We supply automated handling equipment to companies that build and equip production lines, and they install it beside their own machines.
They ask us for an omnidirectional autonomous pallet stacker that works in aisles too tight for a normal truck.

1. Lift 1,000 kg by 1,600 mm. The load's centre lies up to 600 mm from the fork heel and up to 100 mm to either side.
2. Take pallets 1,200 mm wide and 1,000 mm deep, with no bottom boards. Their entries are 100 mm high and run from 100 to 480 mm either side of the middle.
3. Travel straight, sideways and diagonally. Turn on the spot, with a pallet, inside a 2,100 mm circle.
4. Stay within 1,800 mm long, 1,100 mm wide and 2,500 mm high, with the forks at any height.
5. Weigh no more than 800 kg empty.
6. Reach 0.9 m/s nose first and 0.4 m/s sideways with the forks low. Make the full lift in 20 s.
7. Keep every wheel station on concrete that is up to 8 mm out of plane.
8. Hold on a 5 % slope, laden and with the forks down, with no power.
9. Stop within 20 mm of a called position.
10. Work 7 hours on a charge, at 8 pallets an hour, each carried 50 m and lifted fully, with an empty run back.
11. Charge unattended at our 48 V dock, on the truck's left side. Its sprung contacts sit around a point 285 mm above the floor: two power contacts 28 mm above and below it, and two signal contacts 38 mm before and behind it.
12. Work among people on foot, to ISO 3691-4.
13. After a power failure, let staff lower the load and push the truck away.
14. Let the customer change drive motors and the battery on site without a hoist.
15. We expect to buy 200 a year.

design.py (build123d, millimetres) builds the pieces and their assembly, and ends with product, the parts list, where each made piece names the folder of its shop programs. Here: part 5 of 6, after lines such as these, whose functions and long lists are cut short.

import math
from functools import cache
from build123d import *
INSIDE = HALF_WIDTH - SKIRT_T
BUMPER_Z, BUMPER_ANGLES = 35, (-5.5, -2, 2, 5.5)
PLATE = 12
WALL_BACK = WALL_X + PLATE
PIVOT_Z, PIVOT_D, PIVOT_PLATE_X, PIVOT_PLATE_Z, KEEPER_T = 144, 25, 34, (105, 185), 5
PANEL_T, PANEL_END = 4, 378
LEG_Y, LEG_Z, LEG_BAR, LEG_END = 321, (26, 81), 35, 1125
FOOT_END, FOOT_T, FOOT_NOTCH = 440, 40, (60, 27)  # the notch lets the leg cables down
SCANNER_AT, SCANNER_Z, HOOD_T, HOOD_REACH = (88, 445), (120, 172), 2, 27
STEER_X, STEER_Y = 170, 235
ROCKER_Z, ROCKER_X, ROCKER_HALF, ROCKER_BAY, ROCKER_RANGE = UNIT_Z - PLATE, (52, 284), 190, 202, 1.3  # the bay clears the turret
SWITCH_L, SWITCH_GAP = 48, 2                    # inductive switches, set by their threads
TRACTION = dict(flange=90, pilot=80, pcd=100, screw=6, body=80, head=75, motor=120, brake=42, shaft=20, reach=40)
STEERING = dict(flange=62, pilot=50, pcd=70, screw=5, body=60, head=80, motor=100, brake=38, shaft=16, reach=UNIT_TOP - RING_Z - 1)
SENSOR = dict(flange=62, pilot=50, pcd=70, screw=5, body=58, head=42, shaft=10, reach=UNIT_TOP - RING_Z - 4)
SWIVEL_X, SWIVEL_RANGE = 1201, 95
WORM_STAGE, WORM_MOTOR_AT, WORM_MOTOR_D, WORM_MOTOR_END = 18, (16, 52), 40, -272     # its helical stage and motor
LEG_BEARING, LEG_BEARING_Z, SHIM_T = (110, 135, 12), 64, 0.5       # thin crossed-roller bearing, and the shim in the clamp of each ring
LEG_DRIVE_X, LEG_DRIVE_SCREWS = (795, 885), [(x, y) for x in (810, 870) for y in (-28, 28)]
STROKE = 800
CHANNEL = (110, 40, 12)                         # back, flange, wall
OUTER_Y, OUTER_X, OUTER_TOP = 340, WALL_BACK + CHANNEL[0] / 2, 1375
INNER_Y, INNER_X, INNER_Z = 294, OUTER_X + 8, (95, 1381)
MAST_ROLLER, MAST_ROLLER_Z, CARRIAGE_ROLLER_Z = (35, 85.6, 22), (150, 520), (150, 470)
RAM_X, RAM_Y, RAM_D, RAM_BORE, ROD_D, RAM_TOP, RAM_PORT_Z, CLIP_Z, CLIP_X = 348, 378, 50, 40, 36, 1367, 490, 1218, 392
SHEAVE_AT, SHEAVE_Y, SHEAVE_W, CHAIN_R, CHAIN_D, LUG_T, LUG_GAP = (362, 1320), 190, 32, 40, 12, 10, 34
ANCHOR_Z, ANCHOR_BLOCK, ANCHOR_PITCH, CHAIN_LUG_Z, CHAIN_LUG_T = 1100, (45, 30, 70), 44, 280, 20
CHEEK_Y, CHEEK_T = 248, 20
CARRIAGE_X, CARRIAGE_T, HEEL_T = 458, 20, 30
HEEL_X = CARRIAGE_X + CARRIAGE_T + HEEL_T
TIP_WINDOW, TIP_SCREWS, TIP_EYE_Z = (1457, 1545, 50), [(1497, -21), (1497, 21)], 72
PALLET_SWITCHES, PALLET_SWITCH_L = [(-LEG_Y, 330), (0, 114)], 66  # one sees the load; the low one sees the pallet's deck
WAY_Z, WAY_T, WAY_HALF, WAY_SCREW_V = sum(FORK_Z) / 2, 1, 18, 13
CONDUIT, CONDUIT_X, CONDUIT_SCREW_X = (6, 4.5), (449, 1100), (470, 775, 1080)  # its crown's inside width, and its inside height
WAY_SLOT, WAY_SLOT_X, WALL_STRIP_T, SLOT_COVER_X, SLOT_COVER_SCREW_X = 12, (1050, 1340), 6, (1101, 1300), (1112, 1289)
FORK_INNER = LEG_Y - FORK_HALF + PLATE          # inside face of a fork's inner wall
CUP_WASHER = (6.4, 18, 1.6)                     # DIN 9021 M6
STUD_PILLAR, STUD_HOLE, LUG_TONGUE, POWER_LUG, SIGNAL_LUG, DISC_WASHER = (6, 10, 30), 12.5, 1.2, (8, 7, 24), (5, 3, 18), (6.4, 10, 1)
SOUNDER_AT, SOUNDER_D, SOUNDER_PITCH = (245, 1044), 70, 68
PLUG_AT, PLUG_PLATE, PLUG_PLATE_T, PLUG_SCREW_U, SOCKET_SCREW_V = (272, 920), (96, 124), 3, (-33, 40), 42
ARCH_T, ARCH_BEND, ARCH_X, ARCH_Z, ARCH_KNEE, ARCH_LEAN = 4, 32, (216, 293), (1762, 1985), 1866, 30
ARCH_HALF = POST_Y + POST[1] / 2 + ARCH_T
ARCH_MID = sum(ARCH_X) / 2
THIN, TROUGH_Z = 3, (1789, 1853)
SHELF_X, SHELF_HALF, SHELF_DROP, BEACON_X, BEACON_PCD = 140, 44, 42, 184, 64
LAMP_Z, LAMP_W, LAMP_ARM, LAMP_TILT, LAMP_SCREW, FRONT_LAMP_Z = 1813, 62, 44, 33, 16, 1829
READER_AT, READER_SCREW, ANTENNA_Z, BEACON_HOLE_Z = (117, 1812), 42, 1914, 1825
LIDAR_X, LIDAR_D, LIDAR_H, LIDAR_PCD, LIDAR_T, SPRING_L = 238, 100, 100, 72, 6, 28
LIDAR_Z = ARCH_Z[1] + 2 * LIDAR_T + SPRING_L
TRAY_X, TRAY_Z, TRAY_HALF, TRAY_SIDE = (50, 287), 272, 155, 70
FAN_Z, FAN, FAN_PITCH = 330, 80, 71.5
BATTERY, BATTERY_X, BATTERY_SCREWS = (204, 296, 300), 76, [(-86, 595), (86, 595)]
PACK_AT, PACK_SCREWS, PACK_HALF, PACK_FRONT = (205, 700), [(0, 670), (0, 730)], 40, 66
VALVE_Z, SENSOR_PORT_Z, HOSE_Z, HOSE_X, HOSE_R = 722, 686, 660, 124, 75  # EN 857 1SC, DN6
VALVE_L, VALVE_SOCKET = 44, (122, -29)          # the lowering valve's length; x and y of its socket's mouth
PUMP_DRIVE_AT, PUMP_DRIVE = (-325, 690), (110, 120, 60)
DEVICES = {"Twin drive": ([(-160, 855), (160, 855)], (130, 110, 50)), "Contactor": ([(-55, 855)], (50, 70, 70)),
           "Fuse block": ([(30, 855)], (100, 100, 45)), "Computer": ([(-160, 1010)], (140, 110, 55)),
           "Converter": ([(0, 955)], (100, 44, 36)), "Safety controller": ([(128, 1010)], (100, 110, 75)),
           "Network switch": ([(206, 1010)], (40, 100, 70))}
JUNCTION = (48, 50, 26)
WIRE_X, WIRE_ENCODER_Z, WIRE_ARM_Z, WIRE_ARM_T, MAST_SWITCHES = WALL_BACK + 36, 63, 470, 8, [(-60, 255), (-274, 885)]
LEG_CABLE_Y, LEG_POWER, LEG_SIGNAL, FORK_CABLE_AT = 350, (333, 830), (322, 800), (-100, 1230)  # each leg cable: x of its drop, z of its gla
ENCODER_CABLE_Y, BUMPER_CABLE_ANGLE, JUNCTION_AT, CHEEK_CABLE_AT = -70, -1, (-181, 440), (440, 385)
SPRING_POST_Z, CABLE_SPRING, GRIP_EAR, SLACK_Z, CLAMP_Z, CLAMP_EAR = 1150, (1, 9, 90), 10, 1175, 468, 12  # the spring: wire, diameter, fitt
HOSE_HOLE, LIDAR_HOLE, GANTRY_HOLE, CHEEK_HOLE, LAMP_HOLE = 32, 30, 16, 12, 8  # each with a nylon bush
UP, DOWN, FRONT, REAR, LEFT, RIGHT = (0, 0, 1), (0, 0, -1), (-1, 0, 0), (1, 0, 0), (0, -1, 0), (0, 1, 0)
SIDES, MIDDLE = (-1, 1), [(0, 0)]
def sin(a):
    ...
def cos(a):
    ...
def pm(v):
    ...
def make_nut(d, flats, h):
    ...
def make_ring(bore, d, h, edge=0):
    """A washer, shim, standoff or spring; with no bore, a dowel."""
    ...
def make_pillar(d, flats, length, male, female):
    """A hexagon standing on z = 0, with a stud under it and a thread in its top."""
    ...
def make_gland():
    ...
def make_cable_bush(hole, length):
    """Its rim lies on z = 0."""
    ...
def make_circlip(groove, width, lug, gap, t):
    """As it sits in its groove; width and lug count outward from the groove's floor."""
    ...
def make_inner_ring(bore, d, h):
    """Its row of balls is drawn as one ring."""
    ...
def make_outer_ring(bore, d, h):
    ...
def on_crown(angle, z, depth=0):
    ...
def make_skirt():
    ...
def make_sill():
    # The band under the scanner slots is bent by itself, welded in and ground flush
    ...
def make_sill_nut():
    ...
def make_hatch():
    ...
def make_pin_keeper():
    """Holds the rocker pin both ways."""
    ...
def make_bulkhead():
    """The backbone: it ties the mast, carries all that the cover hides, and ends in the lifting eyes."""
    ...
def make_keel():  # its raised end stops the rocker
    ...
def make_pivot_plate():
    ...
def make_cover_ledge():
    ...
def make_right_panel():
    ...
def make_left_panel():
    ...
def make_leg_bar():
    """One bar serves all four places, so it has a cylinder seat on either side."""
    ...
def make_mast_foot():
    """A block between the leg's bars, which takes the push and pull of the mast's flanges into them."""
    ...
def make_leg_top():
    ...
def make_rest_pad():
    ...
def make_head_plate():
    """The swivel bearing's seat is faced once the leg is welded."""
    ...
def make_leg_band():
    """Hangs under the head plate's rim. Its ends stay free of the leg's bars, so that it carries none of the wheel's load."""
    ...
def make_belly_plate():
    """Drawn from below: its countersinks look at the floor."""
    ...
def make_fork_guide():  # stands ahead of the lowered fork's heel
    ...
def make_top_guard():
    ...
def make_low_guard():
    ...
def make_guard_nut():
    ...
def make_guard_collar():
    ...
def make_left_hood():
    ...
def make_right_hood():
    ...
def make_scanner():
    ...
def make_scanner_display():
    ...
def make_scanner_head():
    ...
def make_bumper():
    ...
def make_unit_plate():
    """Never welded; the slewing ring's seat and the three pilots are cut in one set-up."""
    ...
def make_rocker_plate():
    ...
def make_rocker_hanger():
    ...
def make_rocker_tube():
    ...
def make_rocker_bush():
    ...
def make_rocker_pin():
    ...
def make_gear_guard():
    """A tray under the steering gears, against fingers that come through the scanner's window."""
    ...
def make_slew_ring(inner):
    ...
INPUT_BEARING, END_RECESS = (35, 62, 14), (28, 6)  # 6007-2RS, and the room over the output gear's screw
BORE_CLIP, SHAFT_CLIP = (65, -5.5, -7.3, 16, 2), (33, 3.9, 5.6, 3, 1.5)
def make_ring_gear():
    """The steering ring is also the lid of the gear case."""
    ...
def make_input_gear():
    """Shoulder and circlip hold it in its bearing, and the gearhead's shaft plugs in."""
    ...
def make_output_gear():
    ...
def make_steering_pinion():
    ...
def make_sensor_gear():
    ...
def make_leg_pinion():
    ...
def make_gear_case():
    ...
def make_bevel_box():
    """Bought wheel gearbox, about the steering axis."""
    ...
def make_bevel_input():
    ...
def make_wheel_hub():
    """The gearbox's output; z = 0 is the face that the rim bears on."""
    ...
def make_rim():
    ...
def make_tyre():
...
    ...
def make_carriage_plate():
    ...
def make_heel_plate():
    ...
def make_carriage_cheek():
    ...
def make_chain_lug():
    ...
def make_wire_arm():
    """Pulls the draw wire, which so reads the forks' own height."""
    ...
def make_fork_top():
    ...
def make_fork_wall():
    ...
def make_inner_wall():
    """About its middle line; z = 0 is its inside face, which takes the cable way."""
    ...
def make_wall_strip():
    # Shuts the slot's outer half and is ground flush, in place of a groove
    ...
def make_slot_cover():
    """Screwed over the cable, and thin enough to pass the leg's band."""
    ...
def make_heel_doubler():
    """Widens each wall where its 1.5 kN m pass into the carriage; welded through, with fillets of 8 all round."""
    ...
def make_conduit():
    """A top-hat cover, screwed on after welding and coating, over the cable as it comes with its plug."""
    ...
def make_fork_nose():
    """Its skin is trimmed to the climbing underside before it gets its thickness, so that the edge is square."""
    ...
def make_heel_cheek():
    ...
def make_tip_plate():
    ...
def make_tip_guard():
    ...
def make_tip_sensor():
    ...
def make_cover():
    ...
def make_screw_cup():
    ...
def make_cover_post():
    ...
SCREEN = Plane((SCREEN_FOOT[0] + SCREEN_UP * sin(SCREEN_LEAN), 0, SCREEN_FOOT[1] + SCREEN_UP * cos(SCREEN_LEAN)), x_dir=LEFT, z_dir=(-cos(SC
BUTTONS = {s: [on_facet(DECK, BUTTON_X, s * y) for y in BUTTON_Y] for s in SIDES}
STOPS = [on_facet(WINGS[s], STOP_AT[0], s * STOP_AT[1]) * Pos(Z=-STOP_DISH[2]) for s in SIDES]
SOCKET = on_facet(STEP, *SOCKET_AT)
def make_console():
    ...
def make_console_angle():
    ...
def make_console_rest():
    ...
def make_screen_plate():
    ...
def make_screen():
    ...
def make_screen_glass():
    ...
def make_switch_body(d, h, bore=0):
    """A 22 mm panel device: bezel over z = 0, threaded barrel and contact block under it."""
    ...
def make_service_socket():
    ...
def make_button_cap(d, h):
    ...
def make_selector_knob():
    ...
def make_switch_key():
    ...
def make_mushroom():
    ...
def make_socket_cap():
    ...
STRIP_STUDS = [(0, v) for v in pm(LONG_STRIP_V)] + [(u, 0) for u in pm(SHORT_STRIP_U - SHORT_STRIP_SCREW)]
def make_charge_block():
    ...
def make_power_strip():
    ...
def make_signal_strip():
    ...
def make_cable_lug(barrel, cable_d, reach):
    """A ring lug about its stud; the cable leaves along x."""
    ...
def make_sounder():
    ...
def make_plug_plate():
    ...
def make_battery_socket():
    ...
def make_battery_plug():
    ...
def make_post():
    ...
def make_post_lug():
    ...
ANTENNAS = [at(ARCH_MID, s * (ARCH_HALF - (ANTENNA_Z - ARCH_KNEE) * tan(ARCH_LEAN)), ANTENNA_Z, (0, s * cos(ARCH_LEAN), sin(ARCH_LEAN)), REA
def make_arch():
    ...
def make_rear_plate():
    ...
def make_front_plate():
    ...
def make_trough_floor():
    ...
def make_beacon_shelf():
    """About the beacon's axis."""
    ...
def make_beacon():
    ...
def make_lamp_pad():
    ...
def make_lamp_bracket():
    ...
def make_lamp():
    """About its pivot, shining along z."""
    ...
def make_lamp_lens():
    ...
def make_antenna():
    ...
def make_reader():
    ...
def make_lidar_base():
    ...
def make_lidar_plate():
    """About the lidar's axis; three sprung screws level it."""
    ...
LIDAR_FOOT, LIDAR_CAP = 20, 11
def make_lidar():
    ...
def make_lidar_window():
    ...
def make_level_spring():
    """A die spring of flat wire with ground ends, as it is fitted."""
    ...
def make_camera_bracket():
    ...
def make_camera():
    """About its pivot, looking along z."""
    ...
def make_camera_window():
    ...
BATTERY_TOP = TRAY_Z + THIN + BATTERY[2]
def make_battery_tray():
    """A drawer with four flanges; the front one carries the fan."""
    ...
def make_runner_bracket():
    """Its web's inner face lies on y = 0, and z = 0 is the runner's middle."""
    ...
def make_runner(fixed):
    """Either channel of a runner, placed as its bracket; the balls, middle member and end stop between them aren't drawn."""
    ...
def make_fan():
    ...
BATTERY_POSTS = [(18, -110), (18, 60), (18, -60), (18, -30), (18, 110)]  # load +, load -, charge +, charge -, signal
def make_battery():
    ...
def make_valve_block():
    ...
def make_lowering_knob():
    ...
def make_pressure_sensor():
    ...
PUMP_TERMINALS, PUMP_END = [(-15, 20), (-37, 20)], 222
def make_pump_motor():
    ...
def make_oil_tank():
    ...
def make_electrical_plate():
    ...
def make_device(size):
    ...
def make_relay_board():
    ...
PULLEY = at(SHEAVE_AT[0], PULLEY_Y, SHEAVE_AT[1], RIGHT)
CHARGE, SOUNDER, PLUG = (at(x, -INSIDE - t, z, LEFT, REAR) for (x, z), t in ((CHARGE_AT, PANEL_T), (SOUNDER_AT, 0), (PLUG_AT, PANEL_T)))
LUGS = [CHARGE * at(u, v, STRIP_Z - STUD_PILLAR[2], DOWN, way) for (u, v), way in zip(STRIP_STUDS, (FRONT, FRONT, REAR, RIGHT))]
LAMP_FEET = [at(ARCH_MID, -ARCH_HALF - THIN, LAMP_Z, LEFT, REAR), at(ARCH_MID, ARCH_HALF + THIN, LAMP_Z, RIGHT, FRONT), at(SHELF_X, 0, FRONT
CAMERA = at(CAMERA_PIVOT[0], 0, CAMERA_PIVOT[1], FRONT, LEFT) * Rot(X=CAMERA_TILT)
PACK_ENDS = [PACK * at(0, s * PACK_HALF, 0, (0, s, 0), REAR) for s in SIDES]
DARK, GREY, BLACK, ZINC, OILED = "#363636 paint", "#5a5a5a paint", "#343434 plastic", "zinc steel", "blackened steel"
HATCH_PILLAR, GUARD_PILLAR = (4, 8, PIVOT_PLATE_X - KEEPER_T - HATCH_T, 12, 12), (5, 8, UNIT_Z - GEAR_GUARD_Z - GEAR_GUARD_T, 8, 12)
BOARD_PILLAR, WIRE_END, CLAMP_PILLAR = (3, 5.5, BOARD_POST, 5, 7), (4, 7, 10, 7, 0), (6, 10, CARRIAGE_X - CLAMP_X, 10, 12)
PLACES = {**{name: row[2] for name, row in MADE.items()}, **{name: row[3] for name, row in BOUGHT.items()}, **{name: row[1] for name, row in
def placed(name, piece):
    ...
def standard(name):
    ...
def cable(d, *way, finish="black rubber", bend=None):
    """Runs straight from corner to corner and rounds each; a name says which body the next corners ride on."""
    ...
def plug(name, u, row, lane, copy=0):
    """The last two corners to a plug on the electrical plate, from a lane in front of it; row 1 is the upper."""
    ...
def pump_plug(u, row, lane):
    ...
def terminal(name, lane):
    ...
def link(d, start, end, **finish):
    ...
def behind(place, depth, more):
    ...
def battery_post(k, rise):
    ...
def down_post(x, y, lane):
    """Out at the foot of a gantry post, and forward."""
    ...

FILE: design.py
def leg_cables(k):
    s, plugs = SIDES[k], LEG_Z[0] + 22
    to_drive = lambda lane, x, z, under, level: [(u, s * LEG_CABLE_Y, w) for u, w in ((lane, z), (x, z), (x, under), (FOOT_END + 20, under), (FOOT_END + 90, level), (LEG_DRIVE_X[0] - 6, level))]
    motor_y, motor_z = s * LEG_Y + WORM_MOTOR_AT[0], WORM_MOTOR_AT[1]
    return [cable(8, *plug("Fuse block", s * 42, -1, 125)[::-1], *to_drive(125, *LEG_POWER, LEG_Z[0] + 10.5, plugs + 4)),
            cable(5, *plug("Twin drive", s * 12, 1, 205, k)[::-1], *to_drive(205, *LEG_SIGNAL, LEG_Z[0] + 3, plugs - 5), finish="violet rubber"),
            cable(6, (LEG_DRIVE_X[1] + 6, motor_y, motor_z), (SWIVEL_X + WORM_MOTOR_END, motor_y, motor_z), finish="orange rubber")]

def lift_lines(k):
    s, (x, z) = SIDES[k], SHEAVE_AT
    y = s * SHEAVE_Y
    chain = [["frame", [ANCHOR_X[0], y, ANCHOR_Z + 82], UP],
             *[["mast", [x - CHAIN_R * cos(a), y, z + CHAIN_R * sin(a)], [sin(a), 0, cos(a)]] for a in range(0, 181, 45)],
             ["carriage", [ANCHOR_X[1], y, CHAIN_LUG_Z + 82], DOWN]]
    return [{"d": CHAIN_D - 0.4, "finish": OILED, "through": chain},  # leaf chain BL444, drawn round
            cable(12, (HOSE_X, s * PACK_HALF, HOSE_Z), (HOSE_X, s * RAM_Y, HOSE_Z), (HOSE_X, s * RAM_Y, RAM_PORT_Z), (PORT_X - ADAPTOR_L, s * RAM_Y, RAM_PORT_Z), bend=HOSE_R)]


def fork_cables():
    (x, z), (y, level), r = SHEAVE_AT, JUNCTION_AT, PULLEY_R
    feed = cable(FORK_CABLE_D, *plug("Computer", 55, 1, 200)[::-1], (200, *FORK_CABLE_AT), (x - r, *FORK_CABLE_AT), (x - r, FORK_CABLE_AT[0], SLACK_Z), (x - r, PULLEY_Y, SLACK_Z),
                 (x - r, PULLEY_Y, GRIP_Z + 35))
    feed["through"] += [["mast", [x - r * cos(a), PULLEY_Y, z + r * sin(a)], [sin(a), 0, cos(a)]] for a in range(0, 181, 45)]
    feed["through"] += cable(FORK_CABLE_D, "carriage", (x + r, PULLEY_Y, CLAMP_Z + 30), (x + r, PULLEY_Y, level - 12), (CARRIAGE_X - JUNCTION[2], y + 14, level - 12))["through"]
    (lane, low), under, on_face, sunk = CHEEK_CABLE_AT, level - JUNCTION[1] / 2, FORK_INNER + CONDUIT[1] / 2, FORK_INNER - (PLATE - WALL_STRIP_T) / 2
    tips = [cable(4, "carriage", (lane + 6, y + 16 * s, under), (lane + 6, y + 16 * s, low - 14), (lane - 12, s * 221, 320), (lane - 12, s * 221, 102), (lane - 12, s * on_face, 82),
                  *[(u, s * v, WAY_Z) for u, v in ((lane - 12, on_face), (WAY_SLOT_X[0] + 6, on_face), (CONDUIT_X[1] - 8, sunk), (SLOT_COVER_X[1] + 4, sunk))],
                  (1390, s * (FORK_INNER + 24), 70), (1445, s * LEG_Y, 74), (TIP_SCREWS[0][0] - 10, s * LEG_Y, 74)) for s in SIDES]
    tail, (high_switch, low_switch), wire_plug = HEEL_X - PALLET_SWITCH_L, PALLET_SWITCHES, (ENCODER_CABLE_Y, WIRE_ENCODER_Z)
    return [feed, *tips, cable(4, "carriage", (lane, y - 5, under), (lane, y - 5, low), (lane, -280, low), (tail - 20, *high_switch), (tail, *high_switch)),
            cable(4, "carriage", (lane + 6, y + 5, under), (lane + 6, y + 5, low - 10), (lane + 10, -160, 330), (lane + 10, -160, 150), (tail - 22, *low_switch), (tail, *low_switch)),
            cable(1, (WIRE_X, 0, WIRE_ENCODER_Z + 40), "carriage", (WIRE_X, 0, WIRE_ARM_Z - WIRE_END[2]), finish="steel"),
            cable(4, (WALL_BACK + 30, -34, WIRE_ENCODER_Z), (WALL_BACK + 30, *wire_plug), (22, *wire_plug), (22, ENCODER_CABLE_Y, 225), (36, -206, 262), (36, -206, 620), (70, -206, 822),
                  *plug("Safety controller", -20, -1, 70), finish="yellow rubber")]


def supply_cables():
    red, socket, lane = dict(finish="red rubber"), 50 - INSIDE - PANEL_T, 12 - INSIDE
    to_socket = lambda v: ((190, -312, PLUG_AT[1] + v), (PLUG_AT[0], -312, PLUG_AT[1] + v), (PLUG_AT[0], socket, PLUG_AT[1] + v))
    from_lug = lambda k, lug, more: [(LUGS[k] * Pos(lug[2] + run, 0, lug[0] / 2 + 0.2)).position for run in (0, more)]
    from_stud = lambda k, x, level: (end := from_lug(k, POWER_LUG, 0)[0], (x, lane, end.Z), (x, lane, level), (x - 10, -200, level))
    from_dock = lambda k, u: (*(way := from_lug(k, SIGNAL_LUG, 16)), (way[1].X, lane - 4, 350), (205 + u / 4, lane + 2, 430), (205 + u / 4, lane + 2, 560),
                              (195 + u / 4, -330, 600), (195 + u / 4, -240, 618), (145 + u / 4, 0, 620), (BATTERY_X + BATTERY_POSTS[4][0], BATTERY_POSTS[4][1] + u / 4, 620))
    pump = [(PACK_ENDS[0] * Pos(u, v, PUMP_END)).position for u, v in PUMP_TERMINALS]
    to_pump = lambda u, lane: ((lane, -70, 786), (lane, PUMP_DRIVE_AT[0] + u, 786), *pump_plug(u, 1, lane))
    down_to_pump = lambda u, lane: ((lane, -290, 830), (lane, PUMP_DRIVE_AT[0] + u, 760), *pump_plug(u, -1, lane))
    sensor_x = PACK_AT[0] - PACK_FRONT - 45
    return [cable(11, *battery_post(0, 330), *to_socket(-18), **red),
            cable(11, *plug("Fuse block", -40, 1, 140)[::-1], (140, -120, PLUG_AT[1] + 20), *to_socket(18), **red),
            cable(7, *plug("Fuse block", -24, 1, 156)[::-1], (156, -120, PLUG_AT[1]), *to_socket(0)),
            cable(11, *battery_post(1, 215), *plug("Fuse block", 40, 1, 100)),
            link(11, plug("Fuse block", 8, 1, 172), plug("Contactor", -14, 1, 172), **red),
            link(11, plug("Fuse block", 8, -1, 145), plug("Contactor", -14, -1, 145), **red),
            link(4, plug("Fuse block", -8, 1, 205), terminal("J7", 205), **red),
            cable(9, *plug("Fuse block", -8, -1, 195)[::-1], *to_pump(-28, 195), **red),
            cable(9, *plug("Fuse block", 24, 1, 182)[::-1], *to_pump(-44, 182)),
            *[cable(9, start, *pump_plug(u, 1, start.X), finish="orange rubber") for start, u in zip(pump, (24, 0))],
            cable(6, *terminal("J5", 145)[::-1], *down_to_pump(44, 145), **red),
            cable(5, *plug("Twin drive", -58, 1, 155)[::-1], *down_to_pump(-12, 155), finish="violet rubber"),
            cable(4, *plug("Safety controller", -35, -1, 92)[::-1], (92, -150, 880), *down_to_pump(-36, 168), finish="yellow rubber"),
            cable(4, (*VALVE_SOCKET, VALVE_Z), (VALVE_SOCKET[0], -313, VALVE_Z), (170, -313, VALVE_Z - 20), *pump_plug(12, -1, 195)),
            cable(4, (sensor_x, 0, SENSOR_PORT_Z), (70, 0, SENSOR_PORT_Z), (70, -60, SENSOR_PORT_Z), (70, -60, 800), *plug("Computer", -15, -1, 78)),
            link(6, plug("Fuse block", 32, 1, 205), plug("Converter", -36, -1, 205), **red),
            cable(7, *from_stud(1, 170, BATTERY_TOP + 50), *battery_post(2, 50)[::-1], **red),
            cable(7, *from_stud(0, 158, BATTERY_TOP + 62), *battery_post(3, 62)[::-1]),
            *[cable(3, *from_dock(k, u), Vector(battery_post(4, 0)[0]) + (0, u / 4, 0)) for k, (u, _) in enumerate(STRIP_STUDS[2:], 2)],
            cable(5, *battery_post(4, 230), *plug("Computer", 15, -1, 116), finish="violet rubber"),
            link(5, plug("Converter", -36, 1, 205), plug("Computer", 0, -1, 205), **red),
            link(5, plug("Converter", 12, 1, 180), plug("Safety controller", 30, -1, 180), **red),
            link(5, plug("Converter", 36, 1, 165), plug("Network switch", 0, -1, 165), **red),
            link(6, plug("Converter", -12, 1, 215), terminal("J1", 215), **red),
            link(6, plug("Safety controller", -30, 1, 185), terminal("J2", 185), finish="yellow rubber"),
            link(5, plug("Safety controller", 0, 1, 165), plug("Network switch", -10, 1, 165), finish="blue rubber"),
            link(5, plug("Contactor", 14, 1, 190), terminal("J6", 190)),
            link(5, plug("Computer", 10, 1, 160), plug("Network switch", -10, 1, 160), finish="blue rubber"),
            cable(3, (TRAY_X[0] - 12, 0, FAN_Z + FAN / 2), (TRAY_X[0] - 12, 0, 420), (60, 40, 780), *plug("Converter", 12, -1, 110)),
            cable(4, *behind(SOUNDER, 42, 50), (190, -270, SOUNDER_AT[1]), *plug("Computer", -60, 1, 190))]


def sensor_cables():
    tail, (low_y, low_z), (high_y, high_z) = INNER_X - CHANNEL[0] / 2 - SWITCH_GAP - SWITCH_L, *MAST_SWITCHES
    edge = on_crown(BUMPER_CABLE_ANGLE, BUMPER_Z).position
    button_ends = [("Safety controller", 6), ("Computer", -38), ("Converter", 0)], [("Computer", u) for u in (-28, -20, -12)]  # reset, selector, key; flush buttons
    lines = [cable(4, (tail, low_y, low_z), (42, low_y, low_z), (42, -214, low_z), (42, -214, 620), (70, -214, 800),
                   *plug("Safety controller", -4, -1, 85)),
             cable(4, (tail, high_y, high_z), (175, high_y, high_z), *plug("Safety controller", -20, 1, 175)),
             cable(4, edge, (22, edge.Y, BUMPER_Z), (22, edge.Y, 225), (36, 206, 262), (36, 206, 620), (70, 206, 810), *plug("Safety controller", 3, -1, 100), finish="yellow rubber"),
             cable(6, *behind(SCREEN.offset(THIN).location, 36, 40), (200, 0, 1200), *plug("Network switch", 0, 1, 180), finish="blue rubber"),
             cable(5, *behind(SOCKET, 40, 40), (180, 290, 1150), *plug("Network switch", 10, 1, 170), finish="blue rubber")]
    for k, s in enumerate(SIDES):
        x, y = SCANNER_AT
        lines += [cable(5, (x, s * (y - 25), 160), (x, s * 391.5, 160), (x, s * 391.5, 480), (110, s * 365, 820), *plug("Safety controller", 15 + 5 * s, -1, 110), finish="yellow rubber"),
                  cable(5, *behind(STOPS[k], 40, 30), (170, s * 320, 1160), *plug("Safety controller", 20 + 8 * s, 1, 140), finish="yellow rubber"),
                  *[cable(4, *behind(place, 40, 70), *plug(*end, 1, 130)) for place, end in zip(BUTTONS[s], button_ends[k])]]
    return lines


def gantry_cables():
    under, (reader_y, reader_z) = ARCH_Z[1] - 17, READER_AT
    shoulder = lambda x, lane: ((x, 0, under), (x, -164, under), (x, -228, 1858), *down_post(x, -228, lane))
    from_lamp = lambda k, depth: ((LAMP_FEET[k] * Pos(Z=LAMP_ARM - 25)).position, (LAMP_FEET[k] * Pos(Z=-depth)).position)
    elbow = (CAMERA * Pos(-8, 14, -40)).position
    lines = [cable(5, (LIDAR_X + 5, 0, LIDAR_Z), *shoulder(LIDAR_X + 5, 195), *plug("Network switch", -10, -1, 195), finish="blue rubber"),
             cable(5, elbow, (elbow.X, 92, elbow.Z), (150, 92, LIDAR_Z - 18), (LIDAR_X - 1, 22, LIDAR_Z - 14), (LIDAR_X - 1, 0, LIDAR_Z - 28), *shoulder(LIDAR_X - 1, 150), *plug("Network switch", 10, -1, 150)),
             cable(4, (BEACON_X, 0, TROUGH_Z[1]), (BEACON_X, 0, BEACON_HOLE_Z - 3), (245, 0, BEACON_HOLE_Z - 3), (245, 212, BEACON_HOLE_Z - 3), *down_post(245, 212, 180), *terminal("J8", 180)),
             cable(4, *from_lamp(2, 115), (255, 212, FRONT_LAMP_Z), *down_post(255, 212, 170), *terminal("J9", 170)),
             cable(4, (ARCH_X[0], reader_y, reader_z), (265, reader_y, reader_z), (265, 218, reader_z + 6), *down_post(265, 218, 190), *plug("Network switch", 0, 1, 190), finish="blue rubber")]
    for k, s in enumerate(SIDES):
        lines += [cable(4, *from_lamp(k, 23 + THIN), *down_post(ARCH_MID, s * (ARCH_HALF - 23), 160), *terminal("J10" if s > 0 else "J11", 160)),
                  cable(3, *behind(ANTENNAS[k], 0, 16), (ARCH_MID + 8, s * 229, 1845), *down_post(ARCH_MID + 8, s * 229, 205), *plug("Computer", -5 + 4 * s, 1, 205))]
    return lines


# ================================================================ names of copies
SIDE_NAMES, TWINS = ("left", "right"), ("leg wheel", "twin wheel")


def copies(*names, half=None):
    """The copies of these pieces; half 0 or 1 takes the first (left) or the second (right) half of each."""
    found = []
    for name in names:
        count = len(PLACES[name])
        found += [f"{name}-{n + 1}" for n in range(count) if half is None or n * 2 // count == half]
    return found


def joined(how, a, *others):
    """Joins each copy to its counterpart, left to left and right to right."""
    pairs = []
    for b in others:
        many, few = sorted((copies(x) if isinstance(x, str) else x for x in (a, b)), key=len, reverse=True)
        pairs += [[copy, few[n * len(few) // len(many)], how] for n, copy in enumerate(many)]
    return pairs


def first(name, half=None):
    return [{"put": copies(*([name] if isinstance(name, str) else name), half=half)[:1 if isinstance(name, str) else None]}]


def put(way, travel, *names, half=None):
    return [{"put": copies(*names, half=half), "from": way, "travel": travel}]


def outward(travel, *names):
    return put(LEFT, travel, *names, half=0) + put(RIGHT, travel, *names, half=1)


def axial(*names, half=None, travel=50, way=1):
    """Each copy comes in along its own z axis."""
    steps = {}
    for name in names:
        for copy in copies(name, half=half):
            axis = Plane(PLACES[name][int(copy.rpartition("-")[2]) - 1]).z_dir * way
            steps.setdefault((name, *(round(v, 4) + 0 for v in axis)), []).append(copy)
    return [{"put": names, "from": key[1:], "travel": travel} for key, names in steps.items()]


def group(name, way, travel, *steps):
    return [{"group": name, "steps": sum(steps, [])}, {"put": ["@" + name], "from": way, "travel": travel}]


TRACTION_PARTS = ("Traction gearhead", "Traction output", "Traction stator", "Traction rotor", "Traction brake", "Brake lever", "Traction encoder")
STEERING_PARTS = ("Steering gearhead", "Steering output", "Steering stator", "Steering rotor", "Steering brake", "Steering encoder")


def turret_steps(k):
    name, out = SIDE_NAMES[k], (LEFT, RIGHT)[k]
    return group(f"{name} turret", DOWN, 260,
                 first("Ring gear", k), put(UP, 40, "Limit flag", half=k), put(UP, 40, "Slew inner ring", "Slew outer ring", half=k), axial("Slew inner screw", half=k),
                 put(DOWN, 40, "Input bearing inner", "Input bearing outer", half=k), put(DOWN, 20, "Bore circlip", half=k), put(DOWN, 80, "Input gear", half=k),
                 put(UP, 40, "Shaft circlip", half=k),
                 group(f"{name} gear case", DOWN, 60, first("Gear case", k), put(UP, 40, "Case dowel", half=k), put(DOWN, 60, "Bevel box", "Bevel input", "Wheel hub", half=k),
                       axial("Bevel box screw", half=k), put(UP, 40, "Output gear", half=k), axial("End washer", "End screw", half=k)),
                 axial("Case screw", half=k), group(f"{name} tyre on rim", out, 160, first("Rim", k), put(out, 80, "Tyre", half=k)), axial("Wheel screw", half=k, travel=80))


def leg_weldment_steps(k):
    """Each leg is welded by itself, and its bearing seat is faced before it joins the bulkhead."""
    return group(f"{SIDE_NAMES[k]} leg", REAR, 60, first("Mast foot", k), put(DOWN, 80, "Leg bar", half=k), *[put(UP, 40, name, half=k) for name in ("Leg top", "Rest pad", "Head plate")],
                 put(DOWN, 40, "Leg band", half=k))


def leg_steps(k):
    """The gearmotor rises ahead of the leg gear and slides back into mesh."""
    name, rollers = SIDE_NAMES[k], [{"put": [f"{part}-{2 * k + n}" for part in ("Roller core", "Load roller")], "from": UP, "travel": 70} for n in (1, 2)]
    steering = (first(("Worm gearmotor", "Worm output"), k) + put(UP, 30, "Leg pinion", half=k) + axial("Leg pinion screw", half=k, travel=12) + put(UP, 30, "Pinion case", half=k))
    return (group(f"{name} leg module", DOWN, 90, first("Swivel cap", k), put(UP, 30, "Swivel bearing inner", "Swivel bearing outer", half=k), put(UP, 30, "Swivel spacer", half=k),
                  put(DOWN, 40, "Yoke", half=k), put(UP, 30, "Ring shim", half=k), put(UP, 30, "Leg gear", half=k), axial("Leg gear screw", half=k),
                  group(f"{name} cradle with rollers", DOWN, 70, first("Cradle", k), axial("Cradle bush", half=k), rollers, axial("Leg axle", half=k, travel=130),
                        axial("Axle washer", "Axle screw", half=k)),
                  axial("Cradle pin", "Pin screw", half=k), put(UP, 20, "Cap shim", half=k))
            + axial("Cap screw", half=k, travel=60)
            + [{"group": f"{name} leg steering", "steps": steering}, {"put": [f"@{name} leg steering"], "path": [[-10, 0, 0], [0, 0, -90]]}] + axial("Worm screw", half=k, travel=60)
            + group(f"{name} belly", DOWN, 60, first("Belly plate", k), put(UP, 20, "Leg drive", half=k), axial("Leg drive screw", half=k)) + axial("Belly screw", half=k))


def wheel_unit_steps(k):
    """Built on the bench; the steering motor and the angle sensor come and go from above with their gears on."""
    name, out = SIDE_NAMES[k], (LEFT, RIGHT)[k]
    return group(f"{name} wheel unit", out, 200, first("Unit plate", k), turret_steps(k), axial("Slew outer screw", half=k),
                 group(f"{name} steering motor", UP, 80, first(STEERING_PARTS, k), put(DOWN, 40, "Steering pinion", half=k), axial("Pinion screw", half=k, travel=12)),
                 group(f"{name} angle sensor", UP, 80, first(("Angle sensor", "Sensor shaft"), k), put(DOWN, 40, "Sensor gear", half=k), axial("Sensor gear screw", half=k, travel=12)),
                 axial("Steering screw", "Sensor screw", half=k), put(UP, 80, *TRACTION_PARTS, half=k), axial("Traction screw", half=k),
                 put(UP, 60, "Limit switch", half=k), [{"put": copies("Switch nut")[2 * k:2 * k + 2], "from": UP, "travel": 40}],
                 axial("Guard pillar", half=k, travel=250), put(out, 120, "Gear guard", half=k), axial("Guard screw", half=k, travel=200))


def runner_steps(k):
    return group(f"{SIDE_NAMES[k]} runner", (LEFT, RIGHT)[k], 40, first("Runner bracket", k), put((RIGHT, LEFT)[k], 30, "Runner rail", "Runner slide", half=k), axial("Rail screw", half=k))


def scanner_steps(k):
    """The scanner is lowered into its collar."""
    name = SIDE_NAMES[k]
    steps = first(f"{name.title()} hood") + put(DOWN, 80, "Scanner", "Scanner head", "Scanner display", "Scanner light", half=k) + axial("Scanner screw", half=k)
    return [{"group": f"{name} scanner", "steps": steps}, {"put": [f"@{name} scanner"], "path": [[0, 0, 4], [0, SIDES[k] * 90, 0]]}]


def roller_steps(half):
    """Half 0 is on the inner mast, half 1 on the carriage."""
    steps = axial("Roller inner", half=half)
    for step in steps:
        step["put"] += [copy.replace("inner", "outer") for copy in step["put"]]
    return steps + axial("Pad shim", "Thrust pad", half=half)


def sheave_steps(k):
    out, inward = (LEFT, RIGHT)[k], (RIGHT, LEFT)[k]
    rings = lambda n, way: [{"put": [f"Sheave bearing {ring}-{2 * k + n}" for ring in ("inner", "outer")], "from": way, "travel": 30},
                            {"put": [f"Sheave shim-{2 * k + n}"], "from": way, "travel": 10}]
    return (group(f"{SIDE_NAMES[k]} sheave set", DOWN, 100, first("Sheave", k), rings(1, inward), put(out, 30, "Sheave spacer", half=k), rings(2, out))
            + put(inward, 70, "Sheave pin", half=k) + put(out, 10, "Sheave washer", half=k) + axial("Sheave screw", half=k, travel=25))


def anchor_steps(n):
    bolt, lock, nut = (f"{name}-{n + 1}" for name in ("Chain anchor", "Anchor lock nut", "Anchor nut"))
    return group(f"anchor {n + 1}", UP, 70, [{"put": [bolt]}, {"put": [lock], "from": DOWN, "travel": 90}]) + [{"put": [nut], "from": DOWN, "travel": 45}]


def panel_steps(*units):
    steps = []
    for body, cap in units:
        for step in axial(body):
            steps.append({**step, "put": step["put"] + [copy.replace(body, cap) for copy in step["put"]]})
    return steps


if __name__ == "__main__":
    assembly = Compound(children=[
        *placed("Bulkhead", make_bulkhead()),  # Bulkhead
        *placed("Skirt", make_skirt()),  # Skirt
        *placed("Sill", make_sill()),  # Sill
        *placed("Keel", make_keel()),  # Keel
        *placed("Pivot plate", make_pivot_plate()),  # Pivot plate
        *placed("Cover ledge", make_cover_ledge()),  # Cover ledge
        *placed("Left panel", make_left_panel()),  # Left panel
        *placed("Right panel", make_right_panel()),  # Right panel
        *placed("Leg bar", make_leg_bar()),  # Leg bar
        *placed("Mast foot", make_mast_foot()),  # Mast foot
        *placed("Leg top", make_leg_top()),  # Leg top
        *placed("Rest pad", make_rest_pad()),  # Rest pad
        *placed("Head plate", make_head_plate()),  # Head plate
        *placed("Leg band", make_leg_band()),  # Leg band
        *placed("Belly plate", make_belly_plate()),  # Belly plate
        *placed("Fork guide", make_fork_guide()),  # Fork guide
        *placed("Top guard", make_top_guard()),  # Top guard
        *placed("Low guard", make_low_guard()),  # Low guard
        *placed("Guard collar", make_guard_collar()),  # Guard collar
        *placed("Left hood", make_left_hood()),  # Left hood
        *placed("Right hood", make_right_hood()),  # Right hood
        *placed("Hatch", make_hatch()),  # Hatch
        *placed("Outer channel", make_outer_channel()),  # Outer channel
        *placed("Clip block", make_clip_block()),  # Clip block
        *placed("Rocker plate", make_rocker_plate()),  # Rocker plate
        *placed("Unit plate", make_unit_plate()),  # Unit plate
        *placed("Rocker hanger", make_rocker_hanger()),  # Rocker hanger
        *placed("Rocker tube", make_rocker_tube()),  # Rocker tube
        *placed("Rocker bush", make_rocker_bush()),  # Rocker bush
        *placed("Rocker pin", make_rocker_pin()),  # Rocker pin
        *placed("Pin keeper", make_pin_keeper()),  # Pin keeper
        *placed("Gear guard", make_gear_guard()),  # Gear guard
        *placed("Ring gear", make_ring_gear()),  # Ring gear
        *placed("Gear case", make_gear_case()),  # Gear case
        *placed("Input gear", make_input_gear()),  # Input gear
        *placed("Output gear", make_output_gear()),  # Output gear
        *placed("Steering pinion", make_steering_pinion()),  # Steering pinion
        *placed("Sensor gear", make_sensor_gear()),  # Sensor gear
        *placed("Rim", make_rim()),  # Rim
        *placed("Swivel cap", make_swivel_cap()),  # Swivel cap
        *placed("Swivel spacer", make_swivel_spacer()),  # Swivel spacer
        *placed("Leg gear", make_leg_gear()),  # Leg gear
        *placed("Yoke", make_yoke()),  # Yoke
        *placed("Cradle", make_cradle()),  # Cradle
        *placed("Leg axle", make_leg_axle()),  # Leg axle
        *placed("Leg pinion", make_leg_pinion()),  # Leg pinion
        *placed("Pinion case", make_pinion_case()),  # Pinion case
        *placed("Left channel", make_left_channel()),  # Left channel
        *placed("Right channel", make_right_channel()),  # Right channel
        *placed("Mast tie", make_mast_tie()),  # Mast tie
        *placed("Crosshead", make_crosshead()),  # Crosshead
        *placed("Roller stub", make_roller_stub()),  # Roller stub
        *placed("Thrust pad", make_thrust_pad()),  # Thrust pad
        *placed("Sheave lug", make_sheave_lug()),  # Sheave lug
        *placed("Sheave", make_sheave()),  # Sheave
        *placed("Sheave pin", make_sheave_pin()),  # Sheave pin
        *placed("Cable pulley", make_cable_pulley()),  # Cable pulley
        *placed("Cable keeper", make_cable_keeper()),  # Cable keeper
        *placed("Anchor block", make_anchor_block()),  # Anchor block
        *placed("Carriage plate", make_carriage_plate()),  # Carriage plate
        *placed("Heel plate", make_heel_plate()),  # Heel plate
        *placed("Carriage cheek", make_carriage_cheek()),  # Carriage cheek
        *placed("Chain lug", make_chain_lug()),  # Chain lug
        *placed("Wire arm", make_wire_arm()),  # Wire arm
        *placed("Fork wall", make_fork_wall()),  # Fork wall
        *placed("Inner wall", make_inner_wall()),  # Inner wall
        *placed("Wall strip", make_wall_strip()),  # Wall strip
        *placed("Heel doubler", make_heel_doubler()),  # Heel doubler
        *placed("Conduit", make_conduit()),  # Conduit
        *placed("Slot cover", make_slot_cover()),  # Slot cover
        *placed("Fork top", make_fork_top()),  # Fork top
        *placed("Fork nose", make_fork_nose()),  # Fork nose
        *placed("Heel cheek", make_heel_cheek()),  # Heel cheek
        *placed("Tip plate", make_tip_plate()),  # Tip plate
        *placed("Tip guard", make_tip_guard()),  # Tip guard
        *placed("Cover", make_cover()),  # Cover
        *placed("Cover cup", make_screw_cup()),  # Cover cup
        *placed("Cover post", make_cover_post()),  # Cover post
        *placed("Console rest", make_console_rest()),  # Console rest
        *placed("Console", make_console()),  # Console
        *placed("Console cup", make_screw_cup()),  # Console cup
        *placed("Console angle", make_console_angle()),  # Console angle
        *placed("Screen plate", make_screen_plate()),  # Screen plate
        *placed("Charge block", make_charge_block()),  # Charge block
        *placed("Power strip", make_power_strip()),  # Power strip
        *placed("Signal strip", make_signal_strip()),  # Signal strip
        *placed("Plug plate", make_plug_plate()),  # Plug plate
        *placed("Post", make_post()),  # Post
        *placed("Post lug", make_post_lug()),  # Post lug
        *placed("Arch", make_arch()),  # Arch
        *placed("Front plate", make_front_plate()),  # Front plate
        *placed("Rear plate", make_rear_plate()),  # Rear plate
        *placed("Trough floor", make_trough_floor()),  # Trough floor
        *placed("Beacon shelf", make_beacon_shelf()),  # Beacon shelf
        *placed("Lamp pad", make_lamp_pad()),  # Lamp pad
        *placed("Lamp bracket", make_lamp_bracket()),  # Lamp bracket
        *placed("Lidar base", make_lidar_base()),  # Lidar base
        *placed("Lidar plate", make_lidar_plate()),  # Lidar plate
        *placed("Camera bracket", make_camera_bracket()),  # Camera bracket
        *placed("Battery tray", make_battery_tray()),  # Battery tray
        *placed("Runner bracket", make_runner_bracket()),  # Runner bracket
        *placed("Electrical plate", make_electrical_plate()),  # Electrical plate
        *placed("Relay board", make_relay_board()),  # Relay board
        *placed("Slew inner ring", make_slew_ring(True)),  # Slew inner ring
        *placed("Slew outer ring", make_slew_ring(False)),  # Slew outer ring
        *placed("Input bearing inner", make_inner_ring(*INPUT_BEARING)),  # Input bearing inner
        *placed("Input bearing outer", make_outer_ring(*INPUT_BEARING)),  # Input bearing outer
        *placed("Bore circlip", make_circlip(*BORE_CLIP)),  # Bore circlip
        *placed("Shaft circlip", make_circlip(*SHAFT_CLIP)),  # Shaft circlip
        *placed("Bevel box", make_bevel_box()),  # Bevel box
        *placed("Bevel input", make_bevel_input()),  # Bevel input
        *placed("End washer", make_ring(8.4, 24, 2)),  # End washer
        *placed("Wheel hub", make_wheel_hub()),  # Wheel hub
        *placed("Tyre", make_tyre()),  # Tyre
        *placed("Traction gearhead", make_gearhead(TRACTION)),  # Traction gearhead
        *placed("Traction output", make_output_shaft(TRACTION, 28)),  # Traction output
        *placed("Traction stator", make_stator(TRACTION)),  # Traction stator
        *placed("Traction rotor", make_rotor(TRACTION)),  # Traction rotor
        *placed("Traction brake", make_brake(TRACTION)),  # Traction brake
        *placed("Brake lever", make_brake_lever()),  # Brake lever
        *placed("Traction encoder", make_motor_encoder()),  # Traction encoder
        *placed("Steering gearhead", make_gearhead(STEERING)),  # Steering gearhead
        *placed("Steering output", make_output_shaft(STEERING, 30)),  # Steering output
        *placed("Steering stator", make_stator(STEERING)),  # Steering stator
        *placed("Steering rotor", make_rotor(STEERING)),  # Steering rotor
        *placed("Steering brake", make_brake(STEERING)),  # Steering brake
        *placed("Steering encoder", make_motor_encoder()),  # Steering encoder
        *placed("Angle sensor", make_gearhead(SENSOR)),  # Angle sensor
        *placed("Sensor shaft", make_output_shaft(SENSOR, 20)),  # Sensor shaft
        *placed("Limit switch", make_proximity_switch(12, SWITCH_L)),  # Limit switch
        *placed("Mast switch", make_proximity_switch(12, SWITCH_L)),  # Mast switch
        *placed("Pallet switch", make_proximity_switch(18, PALLET_SWITCH_L)),  # Pallet switch
        *placed("Swivel bearing inner", make_leg_bearing(True)),  # Swivel bearing inner
        *placed("Swivel bearing outer", make_leg_bearing(False)),  # Swivel bearing outer

        *placed("Cap shim", make_ring(65, 85, SHIM_T)),  # Cap shim
        *placed("Ring shim", make_ring(126, LEG_BEARING[1] - 0.2, SHIM_T)),  # Ring shim
        *placed("Cradle bush", make_cradle_bush()),  # Cradle bush
        *placed("Cradle pin", make_cradle_pin()),  # Cradle pin
        *placed("Axle washer", make_ring(8.4, 24, 2)),  # Axle washer
        *placed("Roller core", make_roller_core()),  # Roller core
        *placed("Load roller", make_load_roller()),  # Load roller
        *placed("Worm gearmotor", make_worm_case()),  # Worm gearmotor
        *placed("Worm output", make_worm_output()),  # Worm output
        *placed("Leg drive", make_leg_drive()),  # Leg drive
        *placed("Roller inner", make_inner_ring(*MAST_ROLLER)),  # Roller inner
        *placed("Roller outer", make_outer_ring(*MAST_ROLLER)),  # Roller outer
        *placed("Sheave bearing inner", make_inner_ring(*SHEAVE_BEARING)),  # Sheave bearing inner
        *placed("Sheave bearing outer", make_outer_ring(*SHEAVE_BEARING)),  # Sheave bearing outer
        *placed("Sheave shim", make_ring(25.1, 33, 1)),  # Sheave shim
        *placed("Sheave spacer", make_ring(25.1, 33, 2)),  # Sheave spacer
        *placed("Sheave washer", make_ring(10.5, 30, 2.5)),  # Sheave washer
        *placed("Pulley screw", make_pulley_screw()),  # Pulley screw
        *placed("Spring post", make_spring_post()),  # Spring post
        *placed("Cable spring", make_cable_spring()),  # Cable spring
        *placed("Cable grip", make_cable_grip()),  # Cable grip
        *placed("Clamp pillar", make_pillar(*CLAMP_PILLAR)),  # Clamp pillar
        *placed("Cable clamp", make_cable_clamp()),  # Cable clamp
        *placed("Pad shim", make_ring(20.2, 28, 1)),  # Pad shim
        *placed("Wire end", make_pillar(*WIRE_END)),  # Wire end
        *placed("Chain anchor", make_chain_anchor()),  # Chain anchor
        *placed("Cylinder", make_cylinder()),  # Cylinder
        *placed("Port adaptor", make_port_adaptor()),  # Port adaptor
        *placed("Piston rod", make_piston_rod()),  # Piston rod
        *placed("Cylinder clip", make_cylinder_clip()),  # Cylinder clip
        *placed("Wire encoder", make_wire_encoder()),  # Wire encoder
        *placed("Tip sensor", make_tip_sensor()),  # Tip sensor
        *placed("Pallet switch nut", make_nut(18, 24, 4)),  # Pallet switch nut
        *placed("Junction box", make_device(JUNCTION)),  # Junction box
        *placed("Scanner", make_scanner()),  # Scanner
        *placed("Scanner head", make_scanner_head()),  # Scanner head
        *placed("Scanner display", make_scanner_display()),  # Scanner display
        *placed("Scanner light", make_ring(0, 2.5, 0.6)),  # Scanner light
        *placed("Guard nut", make_guard_nut()),  # Guard nut
        *placed("Bumper", make_bumper()),  # Bumper
        *placed("Sill nut", make_sill_nut()),  # Sill nut
        *placed("Hatch pillar", make_pillar(*HATCH_PILLAR)),  # Hatch pillar
        *placed("Guard pillar", make_pillar(*GUARD_PILLAR)),  # Guard pillar
        *placed("Rocker shim", make_ring(25.2, 35, 2)),  # Rocker shim
        *placed("Screen", make_screen()),  # Screen
        *placed("Screen glass", make_screen_glass()),  # Screen glass
        *placed("Stop switch", make_switch_body(52, 2)),  # Stop switch
        *placed("Stop mushroom", make_mushroom()),  # Stop mushroom
        *placed("Flush switch", make_switch_body(28, 2.5, 18)),  # Flush switch
        *placed("Flush cap", make_button_cap(17.8, 2.2)),  # Flush cap
        *placed("Reset switch", make_switch_body(30, 12)),  # Reset switch
        *placed("Reset cap", make_button_cap(25, 9)),  # Reset cap
        *placed("Selector switch", make_switch_body(30, 12)),  # Selector switch
        *placed("Selector knob", make_selector_knob()),  # Selector knob
        *placed("Key switch", make_switch_body(30, 12)),  # Key switch
        *placed("Switch key", make_switch_key()),  # Switch key
        *placed("Service socket", make_service_socket()),  # Service socket
        *placed("Socket cap", make_socket_cap()),  # Socket cap
        *placed("Panel nut", make_nut(22, 27, 4)),  # Panel nut
        *placed("Cup washer", make_ring(*CUP_WASHER)),  # Cup washer
        *placed("Gland", make_gland()),  # Gland
        *placed("Hose bush", make_cable_bush(HOSE_HOLE, PLATE)),  # Hose bush
        *placed("Lidar bush", make_cable_bush(LIDAR_HOLE, ARCH_T + LIDAR_T)),  # Lidar bush
        *placed("Cheek bush", make_cable_bush(CHEEK_HOLE, CHEEK_T)),  # Cheek bush
        *placed("Gantry bush", make_cable_bush(GANTRY_HOLE, THIN)),  # Gantry bush
        *placed("Lamp bush", make_cable_bush(LAMP_HOLE, HOOD_T + THIN + ARCH_T)),  # Lamp bush
        *placed("Stud pillar", make_nut(*STUD_PILLAR)),  # Stud pillar
        *placed("Power lug", make_cable_lug(*POWER_LUG)),  # Power lug
        *placed("Signal lug", make_cable_lug(*SIGNAL_LUG)),  # Signal lug
        *placed("Stud washer", make_ring(*DISC_WASHER)),  # Stud washer
        *placed("Sounder", make_sounder()),  # Sounder
        *placed("Battery socket", make_battery_socket()),  # Battery socket
        *placed("Battery plug", make_battery_plug()),  # Battery plug
        *placed("Beacon", make_beacon()),  # Beacon
        *placed("Beacon lens", make_button_cap(50, 38)),  # Beacon lens
        *placed("Lamp", make_lamp()),  # Lamp
        *placed("Lamp lens", make_lamp_lens()),  # Lamp lens
        *placed("Antenna", make_antenna()),  # Antenna
        *placed("Reader", make_reader()),  # Reader
        *placed("Reader light", make_button_cap(8, 3)),  # Reader light
        *placed("Lidar", make_lidar()),  # Lidar
        *placed("Lidar window", make_lidar_window()),  # Lidar window
        *placed("Lidar cap", make_button_cap(LIDAR_D - 2, LIDAR_CAP)),  # Lidar cap
        *placed("Lidar light", make_ring(0, 3.5, 0.6)),  # Lidar light
        *placed("Level spring", make_level_spring()),  # Level spring
        *placed("Camera", make_camera()),  # Camera
        *placed("Camera window", make_camera_window()),  # Camera window
        *placed("Camera light", make_ring(0, 4, 1.5)),  # Camera light
        *placed("Fan", make_fan()),  # Fan
        *placed("Runner rail", make_runner(True)),  # Runner rail
        *placed("Runner slide", make_runner(False)),  # Runner slide
        *placed("Battery", make_battery()),  # Battery
        *placed("Lowering knob", make_lowering_knob()),  # Lowering knob
        *placed("Valve block", make_valve_block()),  # Valve block
        *placed("Pressure sensor", make_pressure_sensor()),  # Pressure sensor
        *placed("Pump motor", make_pump_motor()),  # Pump motor
        *placed("Pump drive", make_device(PUMP_DRIVE)),  # Pump drive
        *placed("Oil tank", make_oil_tank()),  # Oil tank
        *placed("Board pillar", make_pillar(*BOARD_PILLAR)),  # Board pillar
        *placed("Twin drive", make_device(DEVICES["Twin drive"][1])),  # Twin drive
        *placed("Contactor", make_device(DEVICES["Contactor"][1])),  # Contactor
        *placed("Fuse block", make_device(DEVICES["Fuse block"][1])),  # Fuse block
        *placed("Computer", make_device(DEVICES["Computer"][1])),  # Computer
        *placed("Converter", make_device(DEVICES["Converter"][1])),  # Converter
        *placed("Safety controller", make_device(DEVICES["Safety controller"][1])),  # Safety controller
        *placed("Network switch", make_device(DEVICES["Network switch"][1])),  # Network switch
        *standard("Slew inner screw"),  # Slew inner screw
        *standard("Slew outer screw"),  # Slew outer screw
        *standard("Bevel box screw"),  # Bevel box screw
        *standard("End screw"),  # End screw
        *standard("Case screw"),  # Case screw
        *standard("Wheel screw"),  # Wheel screw
        *standard("Unit screw"),  # Unit screw
        *standard("Traction screw"),  # Traction screw
        *standard("Steering screw"),  # Steering screw
        *standard("Sensor screw"),  # Sensor screw
        *standard("Keeper screw"),  # Keeper screw
        *standard("Pinion screw"),  # Pinion screw
        *standard("Sensor gear screw"),  # Sensor gear screw
        *standard("Leg pinion screw"),  # Leg pinion screw
        *standard("Guard screw"),  # Guard screw
        *standard("Axle screw"),  # Axle screw
        *standard("Pin screw"),  # Pin screw
        *standard("Leg gear screw"),  # Leg gear screw
        *standard("Cap screw"),  # Cap screw
        *standard("Worm screw"),  # Worm screw
        *standard("Leg drive screw"),  # Leg drive screw
        *standard("Belly screw"),  # Belly screw
        *standard("Hatch screw"),  # Hatch screw
        *standard("Bumper screw"),  # Bumper screw
        *standard("Scanner screw"),  # Scanner screw
        *standard("Hood screw"),  # Hood screw
        *standard("Clip screw"),  # Clip screw
        *standard("Rod screw"),  # Rod screw
        *standard("Sheave screw"),  # Sheave screw
        *standard("Anchor screw"),  # Anchor screw
        *standard("Wire encoder screw"),  # Wire encoder screw
        *standard("Tip screw"),  # Tip screw
        *standard("Conduit screw"),  # Conduit screw
        *standard("Clamp screw"),  # Clamp screw
        *standard("Post screw"),  # Post screw
        *standard("Cover screw"),  # Cover screw
        *standard("Console screw"),  # Console screw
        *standard("Angle screw"),  # Angle screw
        *standard("Screen screw"),  # Screen screw
        *standard("Charge screw"),  # Charge screw
        *standard("Strip screw"),  # Strip screw
        *standard("Strip stud"),  # Strip stud
        *standard("Sounder screw"),  # Sounder screw
        *standard("Plug plate screw"),  # Plug plate screw
        *standard("Socket screw"),  # Socket screw
        *standard("Gantry screw"),  # Gantry screw
        *standard("Beacon screw"),  # Beacon screw
        *standard("Bracket screw"),  # Bracket screw
        *standard("Lamp screw"),  # Lamp screw
        *standard("Antenna screw"),  # Antenna screw
        *standard("Reader screw"),  # Reader screw
        *standard("Lidar screw"),  # Lidar screw
        *standard("Level screw"),  # Level screw
        *standard("Base screw"),  # Base screw
        *standard("Camera bracket screw"),  # Camera bracket screw
        *standard("Camera screw"),  # Camera screw
        *standard("Tray screw"),  # Tray screw
        *standard("Rail screw"),  # Rail screw
        *standard("Slide screw"),  # Slide screw
        *standard("Fan screw"),  # Fan screw
        *standard("Battery screw"),  # Battery screw
        *standard("Pack screw"),  # Pack screw
        *standard("Flange screw"),  # Flange screw
        *standard("Plate screw"),  # Plate screw
        *standard("Device screw"),  # Device screw
        *standard("Pump drive screw"),  # Pump drive screw
        *standard("Junction screw"),  # Junction screw
        *standard("Board screw"),  # Board screw
        *standard("Case dowel"),  # Case dowel
        *standard("Limit flag"),  # Limit flag
        *standard("Switch nut"),  # Switch nut
        *standard("Anchor nut"),  # Anchor nut
        *standard("Anchor lock nut"),  # Anchor lock nut
        *standard("Clinch nut"),  # Clinch nut
        *standard("Stud nut"),  # Stud nut
    ])

    bodies = {
        "frame": copies("Bulkhead"),
        "rocker": copies("Rocker plate", "Rocker hanger", "Rocker tube", "Rocker bush", "Unit plate", "Unit screw", "Slew outer ring", "Slew outer screw",
                         "Traction gearhead", "Traction stator", "Traction brake", "Brake lever", "Traction encoder", "Traction screw", "Steering gearhead", "Steering stator", "Steering brake", "Steering encoder",
                         "Steering screw", "Angle sensor", "Sensor screw", "Limit switch", "Gear guard", "Guard pillar", "Guard screw") + copies("Switch nut")[:4],
        "mast": copies("Left channel", "Right channel", "Mast tie", "Crosshead", "Sheave lug", "Cable keeper", "Sheave pin", "Sheave bearing inner", "Sheave shim", "Sheave spacer", "Sheave washer",
                       "Sheave screw", "Pulley screw", "Piston rod", "Rod screw") + copies("Roller stub", "Roller inner", "Roller outer", "Pad shim", "Thrust pad", half=0),
        "cable pulley": copies("Cable pulley"),
        "carriage": copies("Carriage plate", "Heel plate", "Carriage cheek", "Chain lug", "Fork wall", "Fork top", "Fork nose", "Heel cheek", "Tip plate", "Tip guard",
                           "Inner wall", "Wall strip", "Heel doubler", "Conduit", "Slot cover", "Conduit screw", "Wire arm", "Wire end", "Cheek bush", "Tip sensor", "Tip screw",
                           "Pallet switch", "Pallet switch nut", "Junction box", "Junction screw", "Clamp pillar", "Cable clamp", "Clamp screw")
                    + copies("Roller stub", "Roller inner", "Roller outer", "Pad shim", "Thrust pad", "Chain anchor", "Anchor nut", "Anchor lock nut", half=1),
    }
    joints = [
        {"name": "rocker", "type": "hinge", "on": "frame", "moves": "rocker", "at": [STEER_X, 0, PIVOT_Z], "axis": REAR, "range": pm(ROCKER_RANGE), "holds_by": "load"},
        {"name": "mast", "type": "slide", "on": "frame", "moves": "mast", "at": [OUTER_X, 0, MAST_ROLLER_Z[1]], "axis": UP, "range": [0, STROKE]},
        {"name": "forks", "type": "slide", "on": "mast", "moves": "carriage", "at": [INNER_X, 0, CARRIAGE_ROLLER_Z[1]], "axis": UP, "range": [0, STROKE]},
        {"name": "cable pulley", "type": "hinge", "on": "mast", "moves": "cable pulley", "at": list(PULLEY.position), "axis": RIGHT},
    ]
    couples = [{"follows": "forks", "drive": "mast", "ratio": 1, "cable": True}]
    drives = [{"joint": "mast", "by": ["Cylinder-1", "Piston rod-1"], "rated": 27600, "peak": 27600, "speed": 50, "brake": True}]
